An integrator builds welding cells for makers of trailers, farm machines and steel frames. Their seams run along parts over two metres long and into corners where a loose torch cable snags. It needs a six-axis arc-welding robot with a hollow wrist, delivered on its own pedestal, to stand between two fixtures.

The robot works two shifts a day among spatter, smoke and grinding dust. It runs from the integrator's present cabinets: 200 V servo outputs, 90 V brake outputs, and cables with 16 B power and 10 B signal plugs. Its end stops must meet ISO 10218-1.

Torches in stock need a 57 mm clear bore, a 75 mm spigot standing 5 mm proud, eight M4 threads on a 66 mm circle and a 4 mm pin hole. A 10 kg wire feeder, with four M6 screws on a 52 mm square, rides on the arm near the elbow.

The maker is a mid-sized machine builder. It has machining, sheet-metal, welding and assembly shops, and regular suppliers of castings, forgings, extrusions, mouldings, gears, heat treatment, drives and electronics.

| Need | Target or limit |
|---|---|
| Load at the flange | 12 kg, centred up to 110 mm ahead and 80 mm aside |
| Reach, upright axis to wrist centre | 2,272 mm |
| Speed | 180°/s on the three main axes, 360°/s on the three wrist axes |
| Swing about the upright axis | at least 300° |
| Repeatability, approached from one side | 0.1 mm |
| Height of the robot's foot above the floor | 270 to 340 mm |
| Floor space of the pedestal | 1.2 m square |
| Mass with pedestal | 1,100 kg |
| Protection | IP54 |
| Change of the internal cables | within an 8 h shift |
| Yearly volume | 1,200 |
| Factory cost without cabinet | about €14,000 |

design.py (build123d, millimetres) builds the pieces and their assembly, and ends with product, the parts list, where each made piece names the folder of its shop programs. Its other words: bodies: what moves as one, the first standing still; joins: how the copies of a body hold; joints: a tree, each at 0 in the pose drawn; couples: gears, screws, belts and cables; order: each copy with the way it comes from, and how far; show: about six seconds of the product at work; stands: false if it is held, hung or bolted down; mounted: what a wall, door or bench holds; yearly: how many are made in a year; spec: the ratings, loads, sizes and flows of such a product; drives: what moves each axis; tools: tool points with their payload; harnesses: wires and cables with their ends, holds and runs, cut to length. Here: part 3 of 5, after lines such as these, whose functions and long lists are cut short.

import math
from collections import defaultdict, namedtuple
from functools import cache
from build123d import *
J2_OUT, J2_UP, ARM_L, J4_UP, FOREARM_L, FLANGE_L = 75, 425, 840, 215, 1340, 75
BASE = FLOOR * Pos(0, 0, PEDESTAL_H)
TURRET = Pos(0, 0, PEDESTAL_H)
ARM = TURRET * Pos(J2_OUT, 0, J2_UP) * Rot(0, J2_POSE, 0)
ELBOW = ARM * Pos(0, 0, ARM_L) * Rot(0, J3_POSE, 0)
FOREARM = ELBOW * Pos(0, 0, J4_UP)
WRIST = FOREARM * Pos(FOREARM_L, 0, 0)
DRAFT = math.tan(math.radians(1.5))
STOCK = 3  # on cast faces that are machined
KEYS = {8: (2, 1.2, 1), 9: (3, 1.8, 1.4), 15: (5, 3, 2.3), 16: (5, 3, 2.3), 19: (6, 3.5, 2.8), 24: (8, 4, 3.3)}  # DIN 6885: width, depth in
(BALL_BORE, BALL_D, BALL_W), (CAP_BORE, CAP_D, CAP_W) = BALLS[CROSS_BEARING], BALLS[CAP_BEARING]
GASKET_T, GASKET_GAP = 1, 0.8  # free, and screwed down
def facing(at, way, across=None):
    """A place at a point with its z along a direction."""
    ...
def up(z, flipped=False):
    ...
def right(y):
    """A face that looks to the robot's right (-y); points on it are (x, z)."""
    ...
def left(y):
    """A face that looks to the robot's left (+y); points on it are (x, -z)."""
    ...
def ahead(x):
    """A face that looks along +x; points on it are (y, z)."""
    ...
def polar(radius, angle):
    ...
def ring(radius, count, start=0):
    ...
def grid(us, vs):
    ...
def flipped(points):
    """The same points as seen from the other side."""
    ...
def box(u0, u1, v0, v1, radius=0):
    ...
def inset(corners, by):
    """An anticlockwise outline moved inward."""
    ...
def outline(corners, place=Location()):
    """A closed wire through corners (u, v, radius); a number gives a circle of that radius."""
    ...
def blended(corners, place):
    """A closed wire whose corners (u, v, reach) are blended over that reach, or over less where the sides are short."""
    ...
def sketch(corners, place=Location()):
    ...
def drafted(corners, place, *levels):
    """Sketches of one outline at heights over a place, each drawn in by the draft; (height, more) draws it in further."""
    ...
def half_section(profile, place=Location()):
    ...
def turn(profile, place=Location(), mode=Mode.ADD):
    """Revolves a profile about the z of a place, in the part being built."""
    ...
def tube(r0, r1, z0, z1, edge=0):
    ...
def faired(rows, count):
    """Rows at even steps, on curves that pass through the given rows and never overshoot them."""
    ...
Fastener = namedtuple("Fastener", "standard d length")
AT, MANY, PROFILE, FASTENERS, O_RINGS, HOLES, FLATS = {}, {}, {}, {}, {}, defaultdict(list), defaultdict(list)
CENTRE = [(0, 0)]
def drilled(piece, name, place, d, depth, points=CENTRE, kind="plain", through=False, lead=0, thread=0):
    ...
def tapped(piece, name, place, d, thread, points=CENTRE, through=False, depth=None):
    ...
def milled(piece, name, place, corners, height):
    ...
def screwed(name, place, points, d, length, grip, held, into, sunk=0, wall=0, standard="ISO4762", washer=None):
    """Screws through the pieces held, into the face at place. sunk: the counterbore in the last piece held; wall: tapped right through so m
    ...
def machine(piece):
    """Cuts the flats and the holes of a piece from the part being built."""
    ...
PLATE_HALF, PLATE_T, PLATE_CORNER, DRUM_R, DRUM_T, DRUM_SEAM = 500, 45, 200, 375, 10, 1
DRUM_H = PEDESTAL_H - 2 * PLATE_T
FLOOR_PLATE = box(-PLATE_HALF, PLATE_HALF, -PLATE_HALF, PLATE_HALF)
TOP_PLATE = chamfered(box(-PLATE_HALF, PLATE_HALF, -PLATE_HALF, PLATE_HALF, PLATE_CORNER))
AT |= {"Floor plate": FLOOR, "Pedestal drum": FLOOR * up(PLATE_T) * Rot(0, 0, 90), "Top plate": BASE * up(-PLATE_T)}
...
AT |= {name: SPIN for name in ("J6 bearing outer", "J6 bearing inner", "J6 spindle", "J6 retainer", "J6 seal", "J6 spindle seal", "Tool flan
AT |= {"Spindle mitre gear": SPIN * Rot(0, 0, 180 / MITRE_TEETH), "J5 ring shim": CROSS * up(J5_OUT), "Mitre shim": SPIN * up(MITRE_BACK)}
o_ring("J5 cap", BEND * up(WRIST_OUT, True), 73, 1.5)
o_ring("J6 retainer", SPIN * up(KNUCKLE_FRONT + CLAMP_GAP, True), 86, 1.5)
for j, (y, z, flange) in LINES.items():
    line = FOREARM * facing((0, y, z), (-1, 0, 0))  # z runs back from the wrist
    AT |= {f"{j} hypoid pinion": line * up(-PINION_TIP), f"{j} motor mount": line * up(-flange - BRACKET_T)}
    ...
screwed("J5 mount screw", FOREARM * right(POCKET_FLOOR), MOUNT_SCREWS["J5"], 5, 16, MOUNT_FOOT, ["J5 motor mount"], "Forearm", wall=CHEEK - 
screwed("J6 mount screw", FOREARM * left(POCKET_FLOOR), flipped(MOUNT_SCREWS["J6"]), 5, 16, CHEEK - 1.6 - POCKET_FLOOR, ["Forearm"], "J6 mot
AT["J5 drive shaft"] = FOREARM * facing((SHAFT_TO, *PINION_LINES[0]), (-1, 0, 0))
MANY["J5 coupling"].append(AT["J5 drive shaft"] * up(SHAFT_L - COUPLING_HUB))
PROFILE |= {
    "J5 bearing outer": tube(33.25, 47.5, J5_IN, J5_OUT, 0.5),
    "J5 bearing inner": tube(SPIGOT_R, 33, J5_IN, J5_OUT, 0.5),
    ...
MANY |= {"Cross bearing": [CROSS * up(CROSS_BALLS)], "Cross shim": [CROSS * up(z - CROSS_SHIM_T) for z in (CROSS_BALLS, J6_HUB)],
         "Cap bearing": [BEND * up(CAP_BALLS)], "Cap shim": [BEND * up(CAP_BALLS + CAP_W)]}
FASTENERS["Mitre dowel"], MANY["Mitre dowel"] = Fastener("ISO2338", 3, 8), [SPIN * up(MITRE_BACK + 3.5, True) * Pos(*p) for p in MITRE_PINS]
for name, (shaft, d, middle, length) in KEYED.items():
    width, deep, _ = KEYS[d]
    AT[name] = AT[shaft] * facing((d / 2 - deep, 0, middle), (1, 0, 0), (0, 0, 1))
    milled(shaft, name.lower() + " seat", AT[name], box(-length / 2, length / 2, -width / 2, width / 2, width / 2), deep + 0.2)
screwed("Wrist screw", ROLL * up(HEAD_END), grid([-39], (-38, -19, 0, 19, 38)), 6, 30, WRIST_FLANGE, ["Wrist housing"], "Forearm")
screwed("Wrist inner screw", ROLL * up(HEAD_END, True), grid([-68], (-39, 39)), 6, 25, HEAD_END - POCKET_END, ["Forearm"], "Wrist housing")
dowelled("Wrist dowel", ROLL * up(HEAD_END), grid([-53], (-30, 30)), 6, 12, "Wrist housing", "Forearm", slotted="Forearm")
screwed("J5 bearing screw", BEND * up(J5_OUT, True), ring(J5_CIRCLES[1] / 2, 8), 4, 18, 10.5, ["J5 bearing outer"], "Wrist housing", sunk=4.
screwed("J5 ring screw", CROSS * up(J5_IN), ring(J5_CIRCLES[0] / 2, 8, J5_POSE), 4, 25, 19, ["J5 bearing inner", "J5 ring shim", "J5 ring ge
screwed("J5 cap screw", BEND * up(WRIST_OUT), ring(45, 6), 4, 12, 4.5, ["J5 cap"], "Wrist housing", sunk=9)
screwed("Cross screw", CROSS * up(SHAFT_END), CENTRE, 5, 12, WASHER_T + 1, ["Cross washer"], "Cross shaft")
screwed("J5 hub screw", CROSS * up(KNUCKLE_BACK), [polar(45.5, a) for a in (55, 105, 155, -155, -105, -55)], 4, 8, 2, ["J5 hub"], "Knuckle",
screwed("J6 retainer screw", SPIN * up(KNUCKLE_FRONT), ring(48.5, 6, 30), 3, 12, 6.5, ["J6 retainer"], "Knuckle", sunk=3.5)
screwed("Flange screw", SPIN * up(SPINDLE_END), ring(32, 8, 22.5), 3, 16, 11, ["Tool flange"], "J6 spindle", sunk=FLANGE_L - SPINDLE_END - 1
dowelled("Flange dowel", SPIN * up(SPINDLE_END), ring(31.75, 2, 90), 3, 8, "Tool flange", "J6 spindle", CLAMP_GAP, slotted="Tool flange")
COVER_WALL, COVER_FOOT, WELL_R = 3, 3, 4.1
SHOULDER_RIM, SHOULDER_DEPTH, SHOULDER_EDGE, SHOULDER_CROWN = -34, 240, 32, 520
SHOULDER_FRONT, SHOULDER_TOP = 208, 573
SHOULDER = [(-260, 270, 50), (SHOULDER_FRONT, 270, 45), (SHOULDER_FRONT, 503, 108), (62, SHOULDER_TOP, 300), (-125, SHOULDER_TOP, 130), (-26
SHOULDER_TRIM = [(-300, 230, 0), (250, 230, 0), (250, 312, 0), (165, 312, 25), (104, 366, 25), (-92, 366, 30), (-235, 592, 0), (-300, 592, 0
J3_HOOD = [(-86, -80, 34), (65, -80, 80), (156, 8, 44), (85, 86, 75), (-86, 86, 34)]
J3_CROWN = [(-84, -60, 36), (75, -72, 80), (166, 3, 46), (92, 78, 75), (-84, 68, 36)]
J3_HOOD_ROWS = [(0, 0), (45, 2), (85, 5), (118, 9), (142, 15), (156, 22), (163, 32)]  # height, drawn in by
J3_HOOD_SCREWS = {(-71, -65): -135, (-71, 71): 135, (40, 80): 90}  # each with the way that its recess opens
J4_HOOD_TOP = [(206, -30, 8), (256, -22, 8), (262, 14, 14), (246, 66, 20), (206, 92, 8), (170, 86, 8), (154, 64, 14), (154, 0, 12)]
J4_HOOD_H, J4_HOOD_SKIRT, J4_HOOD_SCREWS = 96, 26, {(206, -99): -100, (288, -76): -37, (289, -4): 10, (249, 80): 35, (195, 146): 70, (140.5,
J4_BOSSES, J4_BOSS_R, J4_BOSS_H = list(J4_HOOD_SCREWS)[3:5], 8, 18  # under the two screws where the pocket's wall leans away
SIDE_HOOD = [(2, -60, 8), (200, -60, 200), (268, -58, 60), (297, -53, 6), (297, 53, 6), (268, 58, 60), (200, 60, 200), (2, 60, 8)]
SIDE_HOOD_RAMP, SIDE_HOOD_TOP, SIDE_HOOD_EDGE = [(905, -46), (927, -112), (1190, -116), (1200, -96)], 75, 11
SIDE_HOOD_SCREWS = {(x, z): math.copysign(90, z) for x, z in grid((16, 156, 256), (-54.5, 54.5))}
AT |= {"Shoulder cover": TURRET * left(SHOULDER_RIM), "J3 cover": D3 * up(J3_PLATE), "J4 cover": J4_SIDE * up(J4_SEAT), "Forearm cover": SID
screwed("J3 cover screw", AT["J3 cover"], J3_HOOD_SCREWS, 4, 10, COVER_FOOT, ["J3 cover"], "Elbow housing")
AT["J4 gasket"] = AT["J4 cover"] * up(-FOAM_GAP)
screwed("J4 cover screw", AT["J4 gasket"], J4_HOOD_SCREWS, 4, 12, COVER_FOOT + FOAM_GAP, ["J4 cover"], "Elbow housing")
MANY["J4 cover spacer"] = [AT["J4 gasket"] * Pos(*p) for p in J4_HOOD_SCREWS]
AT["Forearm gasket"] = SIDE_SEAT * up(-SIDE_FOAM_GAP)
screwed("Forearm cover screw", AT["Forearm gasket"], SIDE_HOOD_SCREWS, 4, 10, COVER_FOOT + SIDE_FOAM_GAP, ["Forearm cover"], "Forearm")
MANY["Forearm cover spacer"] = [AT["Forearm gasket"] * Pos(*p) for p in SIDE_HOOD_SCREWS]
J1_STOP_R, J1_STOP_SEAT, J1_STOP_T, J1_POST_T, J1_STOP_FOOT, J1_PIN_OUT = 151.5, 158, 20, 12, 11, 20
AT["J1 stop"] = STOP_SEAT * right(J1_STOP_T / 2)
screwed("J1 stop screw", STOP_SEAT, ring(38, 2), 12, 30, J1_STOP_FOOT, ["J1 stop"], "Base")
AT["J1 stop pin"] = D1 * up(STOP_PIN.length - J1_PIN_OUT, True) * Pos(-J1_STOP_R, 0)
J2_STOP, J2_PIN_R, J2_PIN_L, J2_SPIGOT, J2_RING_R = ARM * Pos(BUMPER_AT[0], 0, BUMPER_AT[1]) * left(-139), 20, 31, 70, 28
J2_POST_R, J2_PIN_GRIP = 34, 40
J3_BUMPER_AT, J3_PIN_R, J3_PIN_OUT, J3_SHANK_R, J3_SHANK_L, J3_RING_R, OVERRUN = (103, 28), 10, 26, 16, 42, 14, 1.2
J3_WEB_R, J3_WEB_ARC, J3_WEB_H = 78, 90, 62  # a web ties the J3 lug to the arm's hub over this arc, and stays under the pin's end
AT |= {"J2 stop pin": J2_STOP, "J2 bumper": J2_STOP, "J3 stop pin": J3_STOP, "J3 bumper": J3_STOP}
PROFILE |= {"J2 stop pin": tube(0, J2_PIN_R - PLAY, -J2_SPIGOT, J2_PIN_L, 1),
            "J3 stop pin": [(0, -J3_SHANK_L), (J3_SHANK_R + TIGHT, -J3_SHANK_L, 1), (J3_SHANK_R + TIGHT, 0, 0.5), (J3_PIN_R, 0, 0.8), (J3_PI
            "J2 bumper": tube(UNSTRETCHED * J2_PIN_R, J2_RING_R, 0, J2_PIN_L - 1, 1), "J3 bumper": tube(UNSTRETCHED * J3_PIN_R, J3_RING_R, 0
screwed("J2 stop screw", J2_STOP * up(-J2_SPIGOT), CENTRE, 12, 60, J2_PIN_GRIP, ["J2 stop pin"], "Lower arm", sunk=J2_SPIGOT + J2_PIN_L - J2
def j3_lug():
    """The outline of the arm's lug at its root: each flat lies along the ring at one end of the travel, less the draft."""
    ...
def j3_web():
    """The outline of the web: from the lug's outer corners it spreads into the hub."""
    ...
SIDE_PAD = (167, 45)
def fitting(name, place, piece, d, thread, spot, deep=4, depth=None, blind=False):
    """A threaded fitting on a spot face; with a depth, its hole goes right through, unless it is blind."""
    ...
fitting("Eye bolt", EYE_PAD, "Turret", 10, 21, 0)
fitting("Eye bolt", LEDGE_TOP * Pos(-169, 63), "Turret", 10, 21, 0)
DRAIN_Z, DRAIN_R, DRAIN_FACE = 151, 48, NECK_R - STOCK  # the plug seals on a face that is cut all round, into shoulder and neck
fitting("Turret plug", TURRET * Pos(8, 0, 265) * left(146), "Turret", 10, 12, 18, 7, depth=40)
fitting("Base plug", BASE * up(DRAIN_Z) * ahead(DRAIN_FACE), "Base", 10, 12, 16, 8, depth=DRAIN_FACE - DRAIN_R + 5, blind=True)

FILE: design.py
drilled("Base", "grease drain", BASE * up(DECK_LOW + J1_SEAT), 7, DECK_LOW + J1_SEAT - DRAIN_Z, [(DRAIN_R, 0)])
fitting("Elbow plug", FOREARM * Pos(230, 0, 0) * Rot(-30, 0, 0) * up(94) * Rot(0, 20, 0), "Elbow housing", 10, 12, 16, 12, depth=30)
fitting("Elbow plug", J4_SIDE * Pos(212, -22, 101), "Elbow housing", 10, 10, 16, 7, depth=26)
for j, plug, ports in (("J2", "Turret plug", [polar(62, -35), polar(72, 105)]), ("J3", "Elbow plug", [polar(46, -115), polar(46, 120)])):
    for p in ports:
        fitting(plug, AT[f"{j} motor plate"] * Pos(*p, LIDS[j][1]), f"{j} motor plate", 10, LIDS[j][1], 0, depth=LIDS[j][1])
fitting("Wrist plug", WRIST * Pos(-14, -80) * up(-50, True), "Wrist housing", 6, 8, 10, 4, depth=19)
fitting("Wrist plug", WRIST * ahead(WRIST_R - 1) * Pos(-79, 15), "Wrist housing", 6, 8, 10, 3, depth=22)
for angle in KNUCKLE_PORTS:
    fitting("Knuckle plug", SPIN * up(KNUCKLE_TOP + 0.5, True) * Pos(*polar(38, angle)), "Knuckle", 5, 5.5, 8, 1, depth=5.5)
tapped("Lower arm", "equipment holes", ARM * left(-140), 6, 10, flipped([p for pad in ARM_PADS for p in pad]))
for y, bosses in CLAMP_BOSSES.items():
    for p in bosses:
        milled("Lower arm", "clamp boss", ARM * right(y) * Pos(*p), 19, 4)
tapped("Lower arm", "clamp holes", ARM * right(-268), 6, 10, CLAMP_BOSSES[-268])
milled("Elbow housing", "top pad", ELBOW * up(PAD_TOP), box(115, 225, -50, 50, 21), 4)
tapped("Elbow housing", "top pad holes", ELBOW * up(PAD_TOP), 6, 10, grid((141, 193), (-26, 26)))
tapped("Elbow housing", "side pad holes", ELBOW * right(-48) * Pos(*SIDE_PAD), 6, 10, ring(13, 2, 45))
tapped("Elbow housing", "clamp holes", ELBOW * right(-46), 6, 10, [WEB_RIB_HOLE])
tapped("Elbow housing", "lug holes", D3 * up(J3_PLATE), 5, 8, flipped(WEB_LUGS))
tapped("Turret", "lip holes", TURRET * left(LIP_FACE), 6, 10, flipped(grid((108, 130), [283])))
tapped("Base", "foot holes", BASE * up(FOOT_T), 10, FOOT_T, grid((-156, 156), (-30, 111)), through=True)
milled("Base", "lever slot", BASE * up(4, True), box(-80, 80, 150, 195, 11), 5)
milled("Base", "weep groove", BASE * up(0.8, True), box(-13, 13, 105, 168, 11), 2)  # lets condensation out
AT["Ledge plate"], LEDGE_PLATE, LEDGE_PLATE_T = TURRET * right(LEDGE[0][0]) * Pos(-180, 275), box(-19, 17, -7, 7, 2), 3
screwed("Ledge plate screw", AT["Ledge plate"], ring(8, 2), 5, 10, LEDGE_PLATE_T, ["Ledge plate"], "Turret")

# ---------------------------------------------------------------- connector plate
PANEL, PANEL_T, PANEL_OUTLINE = BASE * right(BASE_REAR), 5, box(-126, 126, 26, 188, 6)  # z points into the base
PANEL_OUTSIDE = PANEL * up(-PANEL_T, True)
SOCKETS, BATTERY_AT, BATTERY_NOSE = {"Power socket": (-82, 85), "Signal socket": (-12, 80)}, (62, 84), -38  # the sockets are 57 wide over their levers
SOCKET_PITCH = {"Power socket": 103, "Signal socket": 83}  # bulkhead housings of size 16 B and 10 B: screws on this by 32
BOARD_AT, BOARD, BOARD_HOLES, BOARD_T, STANDOFF = (62, 88), box(-32, 32, -34, 34), grid((-28, 28), (-30, 30)), 1.6, 10
AT |= {"Connector plate": PANEL * up(-PANEL_T), "Battery box": PANEL_OUTSIDE * Pos(*flipped([BATTERY_AT])[0]), "Encoder board": PANEL * Pos(*BOARD_AT, STANDOFF)}
PANEL_FACE, PANEL_WINDOW, LOCK_WASHER_T = BASE * left(BASE_REAR - GASKET_GAP), box(-104, 104, 33, 131, 11), 0.6
PANEL_SCREWS = flipped([*grid((-117, 117), (36, 108, 178)), (0, 178)])
AT["Connector gasket"] = PANEL * up(GASKET_GAP - GASKET_T)
milled("Base", "connector face", PANEL_FACE, flipped(box(-160, 160, FOOT_T + 1, 215, 21)), 10)
milled("Base", "window", BASE * left(BASE_REAR - 26), flipped(PANEL_WINDOW), 27)
milled("Connector gasket", "window", AT["Connector gasket"], PANEL_WINDOW, GASKET_T)
screwed("Connector plate screw", PANEL_FACE, PANEL_SCREWS, 5, 14, GASKET_GAP + PANEL_T + LOCK_WASHER_T, ["Connector gasket", "Connector plate"], "Base")
MANY["Plate lock washer"] = [PANEL_OUTSIDE * Pos(*p) for p in PANEL_SCREWS]  # they bite through the coat, and so earth the base
for name, p in SOCKETS.items():
    AT[name], half = PANEL_OUTSIDE * Pos(*flipped([p])[0]), SOCKET_PITCH[name] / 2
    milled("Connector plate", name, AT["Connector plate"] * Pos(*p), box(-17.5, 17.5, 11 - half, half - 11, 2), PANEL_T)
    screwed(f"{name} screw", AT[name], grid((-16, 16), (-half, half)), 4, 10, 5, [name], "Connector plate", wall=PANEL_T)
screwed("Battery box screw", AT["Battery box"], grid((-20, 20), (-52, 47)), 4, 8, 3, ["Battery box"], "Connector plate", wall=PANEL_T)
drilled("Connector plate", "battery lead", PANEL * Pos(*BATTERY_AT), 13, PANEL_T, [(0, BATTERY_NOSE)], through=True)
MANY["Standoff"] = [PANEL * Pos(*BOARD_AT) * Pos(*p) for p in BOARD_HOLES]
FASTENERS["Board screw"], MANY["Board screw"] = Fastener("ISO4762", 3, 6), [place * up(STANDOFF + BOARD_T) for place in MANY["Standoff"]]
tapped("Connector plate", "standoffs", PANEL * Pos(*BOARD_AT), 3, PANEL_T, BOARD_HOLES, through=True)
drilled("Encoder board", "screw holes", AT["Encoder board"] * up(BOARD_T), 3.2, BOARD_T, BOARD_HOLES, through=True)
EARTH_AT = (17, 42)
MANY["Earth lock washer"] = [PANEL * Pos(*EARTH_AT)]
FASTENERS["Earth screw"], MANY["Earth screw"] = Fastener("ISO4762", 5, 6), [PANEL * Pos(*EARTH_AT, LOCK_WASHER_T)]
tapped("Connector plate", "earth", PANEL, 5, PANEL_T, [EARTH_AT], through=True)

# ---------------------------------------------------------------- the arm's hand hole, and the seals of the cable ways
AT["Arm lid"], ARM_LID, LID_T = ARM * left(LID_SEAT) * Pos(*flipped([HAND_HOLE])[0]), box(-36, 36, -46, 46, 10), 2
milled("Lower arm", "lid seat", AT["Arm lid"], box(-75, 37.5, -47.5, 47.5, 11), 17)
milled("Lower arm", "hand hole", AT["Arm lid"] * up(-24), box(-23, 27, -35, 35, 14), 25)
screwed("Arm lid screw", AT["Arm lid"], grid((-28, 28), (-39, 39)), 4, 8, LID_T, ["Arm lid"], "Lower arm")
ARM_EARTH = ARM * left(ARM_SHELF) * Pos(-116, -166)
MANY["Arm lock washer"] = [ARM_EARTH]
FASTENERS["Arm earth screw"], MANY["Arm earth screw"] = Fastener("ISO4762", 5, 6), [ARM_EARTH * up(LOCK_WASHER_T)]
tapped("Lower arm", "earth", ARM_EARTH, 5, 7)
# The fitter slits each foam ring, puts it round the wires, and pushes it into its bore; between the two it is squeezed by a fifth to a quarter, which closes the slit.
SEAL_T, CABLE_SEALS = 8, {"J1 cable seal": STAGES["J1"].sleeve_in + 2.8, "Elbow cable seal": CABLE_WAY_R + 1}
AT |= {"J1 cable seal": D1 * up(SLEEVES["J1"][-1] - SEAL_T - 1), "Elbow cable seal": ELBOW * ahead(135) * Pos(*CABLE_WAY)}
for name, hole in zip(CABLE_SEALS, (10, 6)):
    drilled(name, "cable hole", AT[name] * up(SEAL_T), hole, SEAL_T, through=True)

# ---------------------------------------------------------------- sheet brackets
# The foot lies on z = 0 and ends at x = 0, where the bend begins; the leg's corners count from the bend's end. The inner radius is one thickness.
Bracket = namedtuple("Bracket", "t foot leg angle", defaults=[90])
COVER_BEND = 90 + math.degrees(math.atan(DRAFT))


def tie_bar(length):
    return Bracket(2, [(0, 8), (-40, 8, 3), (-40, -8, 3), (0, -8)],
                   [(0, -8), (length - 16, -8, 1), (length - 16, -5, 1), (length - 5, -5, 1), (length - 5, -8, 1), (length, -8, 2),
                    (length, 8, 2), (length - 5, 8, 1), (length - 5, 5, 1), (length - 16, 5, 1), (length - 16, 8, 1), (0, 8)])


TIE_L, LONG_TIE_L, FLAG_L, TIE_HOLES = 40, 106, 36, [(-23, 0), (-34, 0)]
BRACKETS = {
    "Tie bracket": tie_bar(TIE_L), "Long tie bracket": tie_bar(LONG_TIE_L),
    "Flag tie bracket": Bracket(2, tie_bar(TIE_L).foot, [(0, -8), (40, -8, 4), (40, FLAG_L, 2), (26, FLAG_L, 2), (26, FLAG_L - 5, 1), (29, FLAG_L - 5, 1), (29, 8, 3), (0, 8)]),
    "Cover bracket": Bracket(4, [(0, 9), (-34, 9, 3), (-34, -9, 3), (0, -9)], [(0, -9), (34, -9, 3), (58, 50, 3), (58, 77, 3), (36, 77, 3), (7, 24, 3), (7, 9, 2), (0, 9)], COVER_BEND),
    "Cover stay": Bracket(4, [(0, 11), (-12, 11, 3), (-60, 62, 3), (-92, 62, 3), (-92, 42, 3), (-64, 42, 3), (-16, -11, 3), (0, -11)], [(0, -11), (28, -11, 3), (28, 11, 3), (0, 11)], COVER_BEND),
    "Feeder bracket": Bracket(4, [(0, 30), (-19, 30, 2), (-23, 62, 3), (-41, 62, 3), (-41, 30, 3), (-20, 8, 3), (0, 8)], [(0, 8), (25, 8, 3), (33, -14, 3), (61, -14, 3), (61, 30, 3), (0, 30)]),
    "Upper clamp plate": Bracket(3, [(0, 10), (-30, 10, 2), (-36, 42, 5), (-88, 46, 3), (-102, 38, 5), (-102, 20, 3), (-94, -42, 5), (-36, -38, 5), (-30, -10, 2), (0, -10)],
                                 [(0, -10), (14, -10, 2), (14, 10, 2), (0, 10)]),
    "Plug bracket": Bracket(3, [(0, 114), (-56, 114, 3), (-62, 90, 3), (-100, 90, 3), (-100, 70, 3), (-54, 70, 3), (-34, 50, 3), (-14, 70, 3), (0, 70)], [(0, 70), (40, 70, 4), (40, 114, 4), (0, 114)])}
LOWER_CLAMP, LOWER_CLAMP_Y, UPPER_CLAMP_Y, FEEDER_Y = [(-150, 56, 4), (-86, 51.5, 3), (-86, 91, 3), (-150, 88, 4)], -262, -263, -167
J2_TOP, J3_TOP = AT["J2 motor plate"] * up(12), AT["J3 motor plate"] * up(10)
PLATE_Y = TOWER_FACE + STAGES["J2"].flange_z
BEND_BACK = COVER_WALL + 8 * math.hypot(1, DRAFT) + (PLATE_Y + 8 - SHOULDER_RIM) * DRAFT  # from the cover's outline to a bracket's bend
TIES = {"J1": (J2_TOP * Pos(-48, 50) * Rot(0, 0, 180), "J2 motor plate", 8), "J2": (J2_TOP * Pos(0, -19) * Rot(0, 0, 90), "J2 motor plate", 8),
        "J3": (J3_TOP * Pos(0, 16.5) * Rot(0, 0, -90), "J3 motor plate", 6)}  # place, what it is screwed to, length of the screws
TIE_KINDS = {"Base": "Long tie bracket", "J1": "Flag tie bracket", "J2": "Long tie bracket", "J3": "Long tie bracket", "J4": "Tie bracket"}
TIE_SEATS = {"Tie bracket": facing((4, 0, TIE_L - 6.5), (1, 0, 0), (0, 0, 1)), "Long tie bracket": facing((4, 0, LONG_TIE_L - 6.5), (1, 0, 0), (0, 0, 1)),
             "Flag tie bracket": facing((4, FLAG_L - 11, 38.5), (1, 0, 0))}  # x runs along the wires
PAD_L, PAD_T = 22, 2
TIE_PAD = box(-PAD_L / 2, PAD_L / 2, -5, 5, 1)  # rubber between the wires and the bar
AT |= {f"{j} tie bracket": place for j, (place, _, _) in TIES.items()}
AT |= {"J4 tie bracket": ROLL * Rot(0, 0, 20) * Pos(-54, 0, 164), "Base tie bracket": PANEL * Pos(EARTH_AT[0], 64) * Rot(0, 0, -90),
       "Cover bracket": TURRET * facing((SHOULDER_FRONT - BEND_BACK, PLATE_Y, 423), (0, 1, 0)),
       "Cover stay": TURRET * facing((-20, PLATE_Y, SHOULDER_TOP - BEND_BACK), (0, 1, 0), (0, 0, 1)),
       "Feeder bracket": TURRET * facing((0, FEEDER_Y, 208), (0, -1, 0), (0, 0, -1)), "Lower clamp plate": ARM * right(LOWER_CLAMP_Y),
       "Upper clamp plate": ARM * facing((-182, UPPER_CLAMP_Y - 3, 722), (0, 1, 0), (-1, 0, 0)), "Plug bracket": ELBOW * right(-46) * Pos(312, 0)}


def leg_place(bracket):
    """The outer face of a bracket's leg, with z into the sheet."""
    return Pos(0, 0, 2 * bracket.t) * Rot(0, -bracket.angle, 0) * Pos(0, 0, -2 * bracket.t)


for j, (place, plate, length) in TIES.items():  # blind holes, as grease lies behind them
    screwed(f"{j} tie screw", place, TIE_HOLES, 4, length, 2, [f"{j} tie bracket"], plate)
screwed("J4 tie screw", AT["J4 tie bracket"] * up(2, True), TIE_HOLES, 4, 8, 2, ["J4 tie bracket"], "J4 partition")
screwed("Base tie screw", AT["Base tie bracket"], TIE_HOLES, 4, 6, 2, ["Base tie bracket"], "Connector plate", wall=PANEL_T)

AT |= {f"{j} tie pad": AT[f"{j} tie bracket"] * TIE_SEATS[kind] for j, kind in TIE_KINDS.items()}
MANY["J1 tie pad"] = [AT["J1 tie bracket"] * Pos(0, -k * (PAD_L + 0.5)) * TIE_SEATS["Flag tie bracket"] for k in range(2)]
AT["Tie mount"], MOUNT_BRIDGE = FOREARM * right(POCKET_FLOOR) * Pos(988, -36) * Rot(0, 0, -12), -21
AT["Arm tie mount"] = ARM * left(ARM_SHELF) * Pos(-98, -166) * Rot(0, 0, -100)
screwed("Arm tie screw", AT["Arm tie mount"], CENTRE, 4, 10, 3, ["Arm tie mount"], "Lower arm", standard="ISO7380")
AT["Elbow tie mount"] = ELBOW * left(20) * Pos(*flipped([WEB_BOSS])[0]) * Rot(0, 0, -45)  # for the user's hoses
screwed("Elbow tie screw", AT["Elbow tie mount"], CENTRE, 6, 12, 3, ["Elbow tie mount"], "Elbow housing")
milled("Forearm", "tie mount seat", AT["Tie mount"], box(-34, 12, -9, 9, 8.5), 4)
screwed("Tie mount screw", AT["Tie mount"], CENTRE, 4, 10, 3, ["Tie mount"], "Forearm", standard="ISO7380")
screwed("Cover bracket screw", AT["Cover bracket"], [(-14, 0), (-27, 0)], 5, 12, 4, ["Cover bracket"], "J2 motor plate", wall=12)
screwed("Cover stay screw", AT["Cover stay"], [(-70, 53), (-84, 53)], 5, 10, 4, ["Cover stay"], "J2 motor plate")
for name, bracket, points in (("Shoulder cover", "Cover bracket", [(14, 16), (48, 67)]), ("Shoulder top", "Cover stay", [(16, 0)])):
    screwed(f"{name} screw", AT[bracket] * leg_place(BRACKETS[bracket]) * up(0, True), flipped(points), 5, 8, COVER_WALL, ["Shoulder cover"], bracket, wall=BRACKETS[bracket].t,
            standard="ISO7380" if "top" in name else "ISO4762", washer=f"{name} washer")
milled("Turret", "bracket pad", TURRET * right(FEEDER_Y), box(-6, 76, 215, 260, 11), 5)
screwed("Feeder bracket screw", AT["Feeder bracket"], [(-30, 35), (-30, 54)], 5, 12, 4, ["Feeder bracket"], "Turret")
milled("Lower arm", "clamp pad", AT["Lower clamp plate"], box(-122, -74, 50.5, 92, 8.5), 8)
screwed("Lower clamp screw", AT["Lower clamp plate"], [(-97, 61), (-97, 81)], 5, 12, 3, ["Lower clamp plate"], "Lower arm")
drilled("Lower clamp plate", "tie holes", AT["Lower clamp plate"] * up(3), 6, 3, [(-143, 68), (-116, 75)], through=True)
screwed("Upper clamp screw", ARM * right(-243), CLAMP_BOSSES[-243], 6, 35, 23, ["Upper clamp plate"], "Lower arm")
MANY["Clamp spacer"], PROFILE["Clamp spacer"] = [ARM * right(-243) * Pos(*p) for p in CLAMP_BOSSES[-243]], tube(3.3, 7, 0, 20)
drilled("Upper clamp plate", "tie holes", AT["Upper clamp plate"] * up(3), 5, 3, [(-38, 0), (-62, 5)], through=True)
milled("Elbow housing", "bracket pad", ELBOW * right(-46), box(203, 266, 60, 100, 9), 4)
screwed("Plug bracket screw", AT["Plug bracket"], [(-90, 80), (-68, 80)], 5, 12, 3, ["Plug bracket"], "Elbow housing")
AT["Feeder socket"] = AT["Plug bracket"] * leg_place(BRACKETS["Plug bracket"]) * Pos(21, 94, 3)
PROFILE["Feeder socket"] = [(0, -2), (7, -2), (7, -7), (8.8, -7, 0.5), (8.8, 0), (17, 0), (17, 2.5, 0.5), (9.5, 2.5), (9.5, 20, 1), (0, 20)]
drilled("Plug bracket", "tie holes", AT["Plug bracket"] * up(3), 6, 3, [(-12 - 12 * k, 92 - 14 * k) for k in range(3)], through=True)
drilled("Plug bracket", "socket hole", AT["Feeder socket"], 18, 3, through=True)
screwed("Feeder socket screw", AT["Feeder socket"], ring(13.5, 4, 45), 3, 6, 2.5, ["Feeder socket"], "Plug bracket", wall=3)


# ================================================================ pedestal
def make_floor_plate():
    with BuildPart() as plate:
        extrude(sketch(FLOOR_PLATE), PLATE_T)
        machine("Floor plate")
    return plate.part


def make_pedestal_drum():
    with BuildPart() as drum:
        gap = math.degrees(DRUM_SEAM / DRUM_R)
        revolve(half_section(tube(DRUM_R - DRUM_T, DRUM_R, 0, DRUM_H)), Axis.Z, 360 - gap)
    return drum.part


def make_top_plate():
    with BuildPart() as plate:
        extrude(sketch(TOP_PLATE), PLATE_T)
        machine("Top plate")
    return plate.part


# ================================================================ castings: the body as cast, the room inside it, then the machining
def finished(piece, body, room=None):
    with BuildPart() as casting:
        add(body, clean=False)
        if room:
            add(room, clean=False, mode=Mode.SUBTRACT)
        machine(piece)
    return casting.part


@cache
def base_body():
    with BuildPart() as base:
        loft(drafted(FOOT, up(-STOCK), 0, FOOT_T, (FOOT_T + STOCK, 3)), ruled=True)
        skirt = [(FOOT_T - 1, 148, 56), (FOOT_T + 6, 142, 52), (BASE_SHOULDER - 6, 134, 84), (BASE_SHOULDER, 132, 100)]  # z, half width, corner
        loft([sketch(box(-w, w, -w, w, r), up(z)) for z, w, r in skirt], ruled=True)
        loft(drafted(NECK_R + 0.5, up(BASE_SHOULDER - 1), 0, NECK_TOP + STOCK - BASE_SHOULDER + 1))
        loft(drafted(box(-131, 131, 20, BASE_REAR - 4, 14), up(FOOT_T - 1), 0, 124, (131, 6)), ruled=True)  # connector box
        loft(drafted(box(-133, 133, BASE_REAR - 16, BASE_REAR + 7.5, 7), up(-STOCK), 0, NECK_TOP - 1))  # its flange
        loft([sketch(box(-w, w, y, -110, 10), up(z)) for z, w, y in ((108, 46, -134), (134, 62, -167), (J1_STOP_SEAT + STOCK, 61, -166))], ruled=True)  # boss of the J1 stop
        turn([(0, 168), (101, 168), (104, 171), (105.5, 200), (0, 200)], mode=Mode.SUBTRACT)
    return base.part


@cache
def base_room():
    with BuildPart() as room:
        loft([sketch(box(-w, w, -w, w, r), up(z)) for z, w, r in ((-STOCK - 40, 120, 40), (-STOCK, 122, 40), (BASE_CEILING - 10, 113, 66), (BASE_CEILING - 2, 105, 60))], ruled=True)
        loft(drafted(box(-108, 108, 30, BASE_REAR - 16, 12), up(-STOCK), -40, 0, 128, (136, 7)), ruled=True)
    return room.part


def make_base():
    return finished("Base", base_body(), base_room())


@cache
def turret_body():
    with BuildPart() as turret:
        loft([Pos(x, 0, z) * Face(Wire([Edge.make_ellipse(a + 0.5, b)])) for z, x, a, b in DECK])
        fall = 200 * DRAFT
        roof = [(-200, 218), (-145, 220), (-131, 248), (DECK_SIDE, 250), (DECK_SIDE, DECK_TOP - 3, 4), (0, DECK_TOP), (200, DECK_TOP - fall), (200, 320), (-200, 320)]
        extrude(sketch(roof, ahead(0)), 220, both=True, mode=Mode.SUBTRACT)  # its side clears the arm, laid right back
        deep = J2_PLATE + 2 * STOCK
        loft(drafted(inset(TOWER, -1), right(TOWER_FACE + J2_PLATE + STOCK), 0, deep - 8, (deep - 4, 1.5), (deep, 6)), ruled=True)
        loft([sketch(box(x0, x1, z0, z1, 6), right(y)) for y, x0, x1, z0, z1 in LEDGE], ruled=True)
        for lug in J2_LUGS:
            loft(drafted(lug, right(-70), 0, 55, (57, 1.5)), ruled=True)
        loft(drafted([(10, 228, 2), (67, 228, 5), (67, 250, 5), (34, 250, 5)], right(-115), 0, STOCK - FEEDER_Y - 115))  # pad for the feeder line's bracket
        loft(drafted(box(-J1_STOP_R - 30, -130, DECK_LOW - STOCK + 0.5, 264, 4), right(0), -28, 0, 28), ruled=True)  # holds the J1 stop pin
        loft(drafted(flipped(DECK_LIP), left(90), 0, LIP_FACE - 92, (LIP_FACE - 90, 1.5)), ruled=True)
        loft([sketch(box(x0, x1, z, 284 - y * DRAFT, 2), right(y)) for y, x0, x1, z in LIP_BLEND], ruled=True)
        loft([sketch([(x0, 288 - y * DRAFT), (x, z, 8), (x1, 288 - y * DRAFT)], right(y)) for y, x0, x1, x, z in LEDGE_GUSSET], ruled=True)
        for x in DECK_RIBS:
            loft(drafted(box(x - 4, x + 4, 262, 289, 3), right(DECK_SIDE + 1), 0, (3, 1.8)))
    return turret.part


@cache
def turret_room():
    with BuildPart() as room:
        ceiling = DECK_CEILING - DECK_LOW
        turn([(0, -10), (J1_CASE - STOCK, -10), (J1_CASE - STOCK, ceiling - 2, 8), (0, ceiling - 2)], up(DECK_LOW))
        turn([(0, -10), (J2_CARRIER - STOCK, -10), (J2_CARRIER - STOCK, J2_WALL + 2), (J2_ROOM, J2_WALL + 2, 3), (J2_ROOM, J2_PLATE + 10), (0, J2_PLATE + 10)], TURRET.inverse() * D2)
        loft(drafted(box(-14, 162, 301, 326, 10), right(-30), 0, 57))  # cores out the tower's root
    return room.part


def make_turret():
    return finished("Turret", turret_body(), turret_room())


def arm_section(row, slope):
    z, front, rear, inner, shoulder, xa, ya, xb, yb = row
    near, far = slope * (inner - ARM_PARTING), slope * (ARM_PARTING - shoulder)
    return Face(blended([(front - near, inner, 7), (rear + near, inner, 7), (rear, ARM_PARTING), (rear + far, shoulder, 14), (xb, yb, 16), (xa, ya, 16),
                         (front - far, shoulder, 12), (front, ARM_PARTING)], up(z)))


@cache
def arm_body():
    rows = faired(ARM_ROWS, 44)
    sides = [(rows[max(k - 1, 0)], rows[min(k + 1, len(rows) - 1)]) for k in range(len(rows))]
    with BuildPart() as arm:
        loft(drafted(115.5, left(-150), 0, 150 + TOWER_FACE + J2_SEAT + STOCK))
        loft(drafted(82, up(ARM_L) * left(-135), 0, 135 + WEB_FACE + J3_SEAT + STOCK))
        loft(drafted(flipped(j3_lug()), up(ARM_L) * left(-138), 0, 86, (88, 1)), ruled=True)
        loft(drafted(flipped(j3_web()), up(ARM_L) * left(-138), 0, J3_WEB_H))
        loft(drafted(30, Pos(BUMPER_AT[0], 0, BUMPER_AT[1]) * left(-150), 0, 13))
        for (x0, z0), (x1, z1) in ARM_PADS:
            loft(drafted(flipped([(x0 - 12, z0 - 18, 6), (x0 + 16, z0 - 14, 6), (x1 + 16, z1 + 14, 6), (x1 - 12, z1 + 18, 6)]), left(-149), 0, (9, 3)))
        for y, bosses in CLAMP_BOSSES.items():
            for x, z in bosses:
                loft(drafted(box(x - 15, x + 15, z - 15, z + 15, 10), right(-182), 0, -183 - y, (-180 - y, 2.5)), ruled=True)
        loft(drafted(box(-113, -81, 45, 97, 7), right(-200), 0, 64))  # pad of the lower clamp plate
        loft([arm_section(row, DRAFT * min(math.hypot(1, (b[1] - a[1]) / (b[0] - a[0])), 4)) for row, (a, b) in zip(rows, sides)], clean=False)
        turn([(0, -12), (38, -12), (28, 1), (0, 1)], facing((ARM_EYE[0], -187, ARM_EYE[1]), (0, -1, 0.3)))  # lip of the eye
        loft(drafted(23.5, left(-205) * Pos(ARM_EYE[0], -ARM_EYE[1]), 0, 34), clean=False, mode=Mode.SUBTRACT)
        loft([Face(Wire.make_polygon(corners)) for corners in ARM_STEP], ruled=True, clean=False, mode=Mode.SUBTRACT)
    return arm.part


@cache
def arm_room():
    w = ARM_WALL
    rows = [(z, front - w - 2, rear + w + 1, min(inner - w, -162 if z < 200 else -124), shoulder + 5, xa - 4, ya + w, xb + 4, yb + w)
            for z, front, rear, inner, shoulder, xa, ya, xb, yb in ARM_ROWS if 0 <= z < ARM_L]
    with BuildPart() as room:
        loft([Face(blended([(front, inner, 10), (rear, inner, 10), (rear, shoulder, 10), (xb, yb, 12), (xa, ya, 12), (front, shoulder, 10)], up(z)))
              for z, front, rear, inner, shoulder, xa, ya, xb, yb in faired(rows, 18)], ruled=True)
        turn([(0, 115), (J2_CASE - STOCK, 115), (J2_CASE - STOCK, 176), (40, 217), (0, 217)], right(0) * Rot(0, 0, -90))
        turn([(0, 70), (J3_CASE - STOCK, 70), (J3_CASE - STOCK, 150), (42, 163), (0, 163)], up(ARM_L) * right(0) * Rot(0, 0, 90))
        loft([sketch(inset(ARM_VENT, -flare), right(y)) for y, flare in ((-170, 0), (-196, 0), (-236, 12))], ruled=True)  # vents the core, and drains the arm
        loft(drafted(J2_POST_R + 1, ARM.inverse() * J2_STOP * up(0, True), 0, 120), mode=Mode.SUBTRACT)  # a post from wall to wall holds the stop's pin
        extrude(sketch(box(-18, 30, -36, 36, 8), right(ARM_SHELF) * Pos(*HAND_HOLE)), 40, mode=Mode.SUBTRACT)
    return room.part


def make_lower_arm():
    return finished("Lower arm", arm_body(), arm_room())


DRUM_AXIS, J4_LOCAL = up(J4_UP) * ahead(0) * Rot(0, 0, 90), ELBOW.inverse() * J4_SIDE
DRUM_PROFILE = [(0, DRUM_REAR - 6), (J4_DRUM_R, DRUM_REAR - 2), (J4_DRUM_R, DRUM_KNEE, 3), (J4_NOSE_R, DRUM_FRONT + 2), (0, DRUM_FRONT + 5)]


def j4_notch(wall):
    """The motor boss stands back from the J4 bearing under its rim."""
    x, v, z = J4_NOTCH
    extrude(sketch(box(x - wall, 330, -150, v + wall, 5 + wall), J4_LOCAL * up(z + wall)), -90, mode=Mode.SUBTRACT)


@cache
def elbow_body():
    with BuildPart() as elbow:
        loft([sketch(J4_ROOT, left(0)), sketch(J4_RIM, J4_LOCAL * up(J4_SEAT + STOCK))], ruled=True)
        j4_notch(0)
        turn(DRUM_PROFILE, DRUM_AXIS)
        loft(drafted(WEB, right(0), -WEB_FACE - J3_PLATE - STOCK, 0, 38, (43, 4)), ruled=True)
        loft(drafted(70, right(-40), 0, -WEB_FACE + STOCK - 40))
        pad = [(DRUM_REAR - 1.6, 36, PAD_TOP + STOCK), (DRUM_KNEE + 4, 36, PAD_TOP + STOCK), (262, 14, 298)]  # x, half width, top
        loft([sketch([(-w - 14, 280), (w + 14, 280), (w, z - 1), (0, z), (-w, z - 1)], ahead(x)) for x, w, z in pad], ruled=True)
        loft(drafted([(-34, 0, 4), (-20, -14, 4), (20, -14, 4), (34, 0, 4), (20, 14, 4), (-20, 14, 4)], right(-40) * Pos(*SIDE_PAD) * Rot(0, 0, 45), 0, (8, 1.5)))
        loft(drafted(box(-58, 12, -8, 8, 6), right(-36) * Pos(*WEB_RIB_HOLE), 0, (10, 1)))
        for p in WEB_LUGS:
            loft(drafted(box(-13, 13, -8, 9, 4), right(0) * Pos(*p), -WEB_FACE - J3_PLATE - STOCK + 0.5, 0, 16, (19, 3)), ruled=True)
        loft(drafted(box(-11, 11, -11, 11, 5), left(2) * Pos(*flipped([WEB_BOSS])[0]) * Rot(0, 0, 45), 0, (18, 1)))
        loft(drafted(box(212, 256, 68, 92, 8), right(-30), 0, (18, 1)))
        loft(drafted(NOSE_TAB, up(J4_UP) * left(J4_NOSE_R - 2), 0, 13))  # it reaches over the J4 bearing
        loft(drafted(J3_SHANK_R + 4, right(-40) * Pos(*J3_BUMPER_AT), 0, 8))
    return elbow.part

@cache
def elbow_room():
    with BuildPart() as pocket:
        loft([sketch(inset(J4_ROOT, 16), left(2)), sketch(inset(J4_RIM, 13), J4_LOCAL * up(J4_SEAT + STOCK + 2))], ruled=True)
        turn([(0, 100), (J4_DRUM_R - 1, 100), (J4_DRUM_R - 1, 215), (94, 250), (94, 320), (0, 320)], DRUM_AXIS, Mode.SUBTRACT)
        turn(tube(0, 42, 60, J4_FLANGE + STOCK), ELBOW.inverse() * J4_DRIVE, Mode.SUBTRACT)
        j4_notch(9)
        for p in J4_BOSSES:
            turn(tube(0, J4_BOSS_R, J4_SEAT - J4_BOSS_H, J4_SEAT + 10, 2), J4_LOCAL * Pos(*p), Mode.SUBTRACT)
    with BuildPart() as room:
        add(pocket.part.solids().sort_by(SortBy.VOLUME)[-1])
        turn([(0, 115), (PARTITION_R - STOCK, 115), (PARTITION_R - STOCK, 208), (75, 222), (70, 250), (62, 252), (62, 290), (0, 290)], DRUM_AXIS)
        turn([(0, -10), (J3_CARRIER - STOCK, -10), (J3_CARRIER - STOCK, J3_WALL + 2), (J3_ROOM, J3_WALL + 2, 3), (J3_ROOM, J3_PLATE + 10), (0, J3_PLATE + 10)], left(WEB_FACE))
        extrude(sketch(CABLE_WAY_R, ahead(122) * Pos(*CABLE_WAY)), 50)  # cable ways into the motor pocket and on into the drum
        extrude(sketch(box(144.5, 165, 14, 58, 9), up(78)), 72)
    return room.part


def make_elbow_housing():
    return finished("Elbow housing", elbow_body(), elbow_room())


def cheek_section(x, y0, y1, half, outer, inner):
    """A section across the forearm, drafted from its middle height; outer and inner are the radii at y0 and y1."""
    lean = half * DRAFT
    return sketch([(y0 + lean, -half, outer), (y1 - lean, -half, inner), (y1, 0), (y1 - lean, half, inner), (y0 + lean, half, outer), (y0, 0)], ahead(x))


@cache
def forearm_body():
    with BuildPart() as forearm:
        turn([(0, TUBE[0][1] - 2), *TUBE, (0, TUBE[-1][1])], ahead(0))
        loft([cheek_section(x, y0, y1, half, 2, half - 10) for x, y0, y1, half in HEAD], ruled=True)
        loft([sketch(box(892, 930, -h, h, 9), right(y)) for y, h in ((48, 16), (65, 11.5))])  # boss for a hose clamp
    return forearm.part


@cache
def forearm_room():
    with BuildPart() as room:
        turn([(0, 280), (TUBE_BORE - 2, 280), (TUBE_BORE - 2, 324), (47, 334), (47, LINER_WEB[0], 4), (GUIDE_R, LINER_WEB[0]), (GUIDE_R, LINER_WEB[1]),
              (GUIDE_R + 2, LINER_WEB[1]), (GUIDE_R - 1, LINER_WEB[1] + 10), (0, LINER_WEB[1] + 10)], ahead(0))
        rib = ahead(LINING_TO + LINING_PLAY) * Rot(0, 0, -LINING_RIB_ARC / 2)  # across the bore from the wires
        revolve(half_section(tube(LINING_RIB_R, 50, 0, LINING_RIB_W, 1), rib), Axis.X, LINING_RIB_ARC, mode=Mode.SUBTRACT)
        extrude(sketch([(CHEEK + 0.5, -53, 14), (53, -53, 45), (53, 53, 45), (CHEEK + 0.5, 53, 14)], ahead(LINER_WEB[1])), 135)
        extrude(sketch(MOUTH), 66, both=True)
        for p in CHEEK_BOSSES:
            turn([(0, -1), (12, -1), (9, 5), (0, 5)], left(CHEEK) * Pos(*p), Mode.SUBTRACT)
        extrude(sketch(box(914, POCKET_END - STOCK, -POCKET_HALF, POCKET_HALF, 4), right(POCKET_FLOOR - STOCK)), 72)
        extrude(sketch(box(914, LINER_WEB[0], -29, 29, 4), right(CHEEK)), 20)  # the wires come through here
    return room.part


def make_forearm():
    return finished("Forearm", forearm_body(), forearm_room())


@cache
def wrist_body():
    with BuildPart() as wrist:
        extrude(cheek_section(0, -WRIST_OUT - 3.5, 3.5 - WRIST_IN, WRIST_R + 2, 0, 0), WRIST_R + 2, both=True)
        extrude(sketch(WRIST_END, right(0)), WRIST_OUT + 10, mode=Mode.INTERSECT)
        loft([cheek_section(x, y0, y1, half, 22, 6) for x, y0, y1, half in WRIST_NECK], ruled=True)
    return wrist.part


@cache
def wrist_room():
    with BuildPart() as room:
        turn(tube(0, 33, WRIST_IN - 12, WRIST_OUT + 12), right(0))
    return room.part


def make_wrist_housing():
    return finished("Wrist housing", wrist_body(), wrist_room())


@cache
def knuckle_body():
    with BuildPart() as knuckle:
        loft([sketch(box(y0, y1, -half, half, 5), ahead(x)) for x, y0, y1, half in KNUCKLE_PLATE], ruled=True)
        loft([sketch(box(y, 40, -half, half, 6), ahead(x)) for x, y, half in ((KNUCKLE_TOP + 1, -27.4, 35), (-60, -29, 38))], mode=Mode.SUBTRACT)
        turn([(0, KNUCKLE_TOP), (44, KNUCKLE_TOP), (KNUCKLE_R - 0.5, KNUCKLE_TOP + 9), (KNUCKLE_R + 0.3, KNUCKLE_FRONT + STOCK), (0, KNUCKLE_FRONT + STOCK)], ahead(0))
        for angle in KNUCKLE_PORTS:
            loft(drafted(11, ahead(KNUCKLE_TOP - 1) * Pos(*polar(KNUCKLE_R - 1, angle)), 0, (9, 2)), mode=Mode.SUBTRACT)
    return knuckle.part


def make_knuckle():
    return finished("Knuckle", knuckle_body())


# ================================================================ moulded covers: the outer body, less the room and the openings
def screw_wells(points, wall):
    """Recesses that run down to each screw's foot."""
    r, top = WELL_R + 0.6 * wall, 170
    for p, angle in points.items():
        mouth = sketch(inset(box(-r, 60, -r, r, r - 0.3), -top * DRAFT), Pos(*p) * Rot(0, 0, angle) * up(top, True))
        extrude(mouth, top - (-2 if wall else COVER_FOOT), taper=math.degrees(math.atan(DRAFT)), mode=Mode.SUBTRACT)


@cache
def shoulder_hood(wall=0):
    with BuildPart() as hood:
        loft([sketch(inset(flipped(SHOULDER), wall + h * DRAFT), up(h)) for h in (-bool(wall), SHOULDER_DEPTH + 10)], ruled=True)
        extrude(sketch(SHOULDER_CROWN - wall, Pos(0, -425, SHOULDER_DEPTH - SHOULDER_CROWN) * ahead(0)), 300, both=True, mode=Mode.INTERSECT)
        fillet(hood.faces().sort_by(Axis.Z)[-1].edges(), SHOULDER_EDGE - wall)
    return hood.part


@cache
def shoulder_opening():
    with BuildPart() as opening:
        loft([sketch(inset(flipped(SHOULDER_TRIM), (h - SHOULDER_DEPTH) * DRAFT), up(h)) for h in (-2, SHOULDER_DEPTH + 5)], ruled=True)
    return opening.part


@cache
def j3_hood(wall=0):
    top, most = J3_HOOD_ROWS[-1]
    between = lambda h: [tuple(a + (b - a) * (h / top) ** 1.5 for a, b in zip(p, q)) for p, q in zip(J3_HOOD, J3_CROWN)]
    with BuildPart() as hood:
        loft([sketch(inset(between(h), by + wall * (1 - 0.75 * (by / most) ** 2)), up(h - wall * by / most - bool(wall) * (1 - h / top))) for h, by in faired(J3_HOOD_ROWS, 14)])
        screw_wells(J3_HOOD_SCREWS, wall)
    return hood.part


@cache
def j3_opening():
    with BuildPart() as opening:  # for the harness
        loft(drafted(box(60, 125, -90, -42, 4), up(-2), 0, 34, (42, 6)), ruled=True)
    return opening.part


@cache
def j4_hood(wall=0):
    with BuildPart() as hood:
        loft([sketch(inset(J4_RIM, wall), up(-bool(wall))), sketch(inset(J4_RIM, wall + 1), up(J4_HOOD_SKIRT - wall / 3)), sketch(inset(J4_HOOD_TOP, 0.6 * wall), up(J4_HOOD_H - wall))], ruled=True)
        screw_wells(J4_HOOD_SCREWS, wall)
    return hood.part


@cache
def side_hood(wall=0):
    forearm = SIDE_SEAT.inverse() * FOREARM
    (x0, y0), (x1, y1), (x2, y2), (x3, y3) = SIDE_HOOD_RAMP
    with BuildPart() as hood:
        loft([sketch(inset(SIDE_HOOD, wall + h * DRAFT), up(h)) for h in (-bool(wall), SIDE_HOOD_TOP)], ruled=True)
        loft([sketch(inset([(y, -44, SIDE_HOOD_EDGE), (y + 22, -64, 0), (0, -64, 0), (0, 64, 0), (y + 22, 64, 0), (y, 44, SIDE_HOOD_EDGE)], wall), forearm * ahead(x))
              for x, y in ((x0 - 20, y1), (x3 + 20, y2))], mode=Mode.INTERSECT)
        extrude(sketch(inset([(x0, y0), (x1 + 3, y1 - 9), (x2 - 2, y2 - 5), (x3, y3), (x3, y0)], wall), forearm), 70, both=True, mode=Mode.INTERSECT)
        screw_wells(SIDE_HOOD_SCREWS, wall)
    return hood.part


def cover(piece, hood, opening=None):
    with BuildPart() as shell:
        add(hood())
        add(hood(COVER_WALL), mode=Mode.SUBTRACT)
        if opening:
            add(opening, mode=Mode.SUBTRACT)
        machine(piece)
    return shell.part


def make_shoulder_cover():
    return cover("Shoulder cover", shoulder_hood, shoulder_opening())


def make_j3_cover():
    return cover("J3 cover", j3_hood, j3_opening())


def make_j4_cover():
    return cover("J4 cover", j4_hood)


def make_forearm_cover():
    return cover("Forearm cover", side_hood)


# ================================================================ turned pieces and gears
@cache
def make_turned(piece):
    """Any round piece: its profile, then its flats and holes."""
    with BuildPart() as part:
        turn(PROFILE[piece])
        machine(piece)
    return part.part


def keyway(bore, z0, z1):
    width, _, deep = KEYS[bore]
    extrude(sketch(box(0, bore / 2 + deep, -width / 2, width / 2), up(z0)), z1 - z0, mode=Mode.SUBTRACT)


def spur_teeth(teeth):
    """The outline of an involute gear of 20 degrees, with a tooth on +x."""
    pitch = MODULE * teeth / 2
    base, root, tip = pitch * math.cos(math.radians(20)), pitch - 1.25 * MODULE, pitch + MODULE
    involute = lambda r: math.tan(a := math.acos(min(base / r, 1))) - a
    half = lambda r: math.degrees((math.pi * MODULE / 2 - BACKLASH) / (2 * pitch) + involute(pitch) - involute(r))
    edges = []
    for k in range(teeth):
        rise, fall = ([polar(r, 360 * k / teeth + side * half(r)) for r in (root, pitch, tip)] for side in (-1, 1))
        edges += [Edge.make_three_point_arc(*rise), Edge.make_line(rise[-1], fall[-1]), Edge.make_three_point_arc(*fall[::-1]), Edge.make_line(fall[0], polar(root, 360 * (k + 1) / teeth - half(root)))]
    return Wire(edges)


def make_pinion(j):
    s = STAGES[j]
    with BuildPart() as pinion:
        turn([(min(p[0], MODULE * (s.pinion / 2 - 2)), *p[1:]) for p in PROFILE[f"{j} pinion"] if p[1] != s.gear_w + 4])
        extrude(Face(spur_teeth(s.pinion), [outline(MOTORS[j].shaft / 2 + 2)]), s.gear_w + 4)
        keyway(MOTORS[j].shaft, 0, 50)
    return pinion.part


def make_centre_gear(j):
    s = STAGES[j]
    with BuildPart() as gear:
        turn([(min(p[0], s.shaft_out + 4), *p[1:]) for p in PROFILE[f"{j} centre gear"]])
        machine(f"{j} centre gear")
        extrude(Face(spur_teeth(s.gear), [outline(s.shaft_out + 2)]), s.gear_w)
    return gear.part


def hypoid_tooth(h, high, low, play):
    """Half a lead of a straight-sided tooth of 20 degrees, as a profile (radius, z); it narrows from the pitch radius toward `high`."""
    half = lambda r: h.lead / 4 + play / 2 - (r - h.radius) * math.copysign(math.tan(math.radians(20)), high - low)
    return [(low, -half(low)), (high, -half(high)), (high, half(high)), (low, half(low))]


def hypoid_mesh(j):
    """The pinion's place in its ring's frame, with x toward the teeth; and the way that the ring turns as they move along its z."""
    pinion = Plane(AT[f"{j} ring gear"].inverse() * AT[f"{j} hypoid pinion"])
    return facing(pinion.origin, tuple(pinion.z_dir), (0, 0, -HYPOIDS[j].side)), math.copysign(1, Vector(0, 0, 1).cross(pinion.origin).dot(pinion.z_dir))


def hypoid_hand(j):
    return -hypoid_mesh(j)[1] * HYPOIDS[j].side


def make_ring_gear(j):
    """Each gap is the track of the pinion's tooth across the turning ring."""
    h, (mesh, sense) = HYPOIDS[j], hypoid_mesh(j)
    gap = hypoid_tooth(h, h.radius + HYPOID_ROOT * h.lead, h.radius - HYPOID_ROOT * h.lead, HYPOID_PLAY)
    crest = h.lead / 2 * (Plane(AT[f"{j} ring gear"] * mesh).x_dir.dot(Plane(AT[f"{j} hypoid pinion"]).x_dir) > 0)
    stations = [h.cut[0] - 5 + k * (h.cut[1] - h.cut[0] + 5) / 8 for k in range(9)]
    track = Solid.make_loft([half_section(gap, Rot(0, 0, -sense * 360 * (z - crest) / (h.teeth * h.lead)) * mesh * up(z)).outer_wire() for z in stations])
    with BuildPart() as gear:
        turn(PROFILE[f"{j} ring gear"])
        if j == "J6":
            keyway(BALL_BORE, 0, 100)
        machine(f"{j} ring gear")
        with PolarLocations(0, h.teeth):
            add(track, clean=False, mode=Mode.SUBTRACT)
    return gear.part
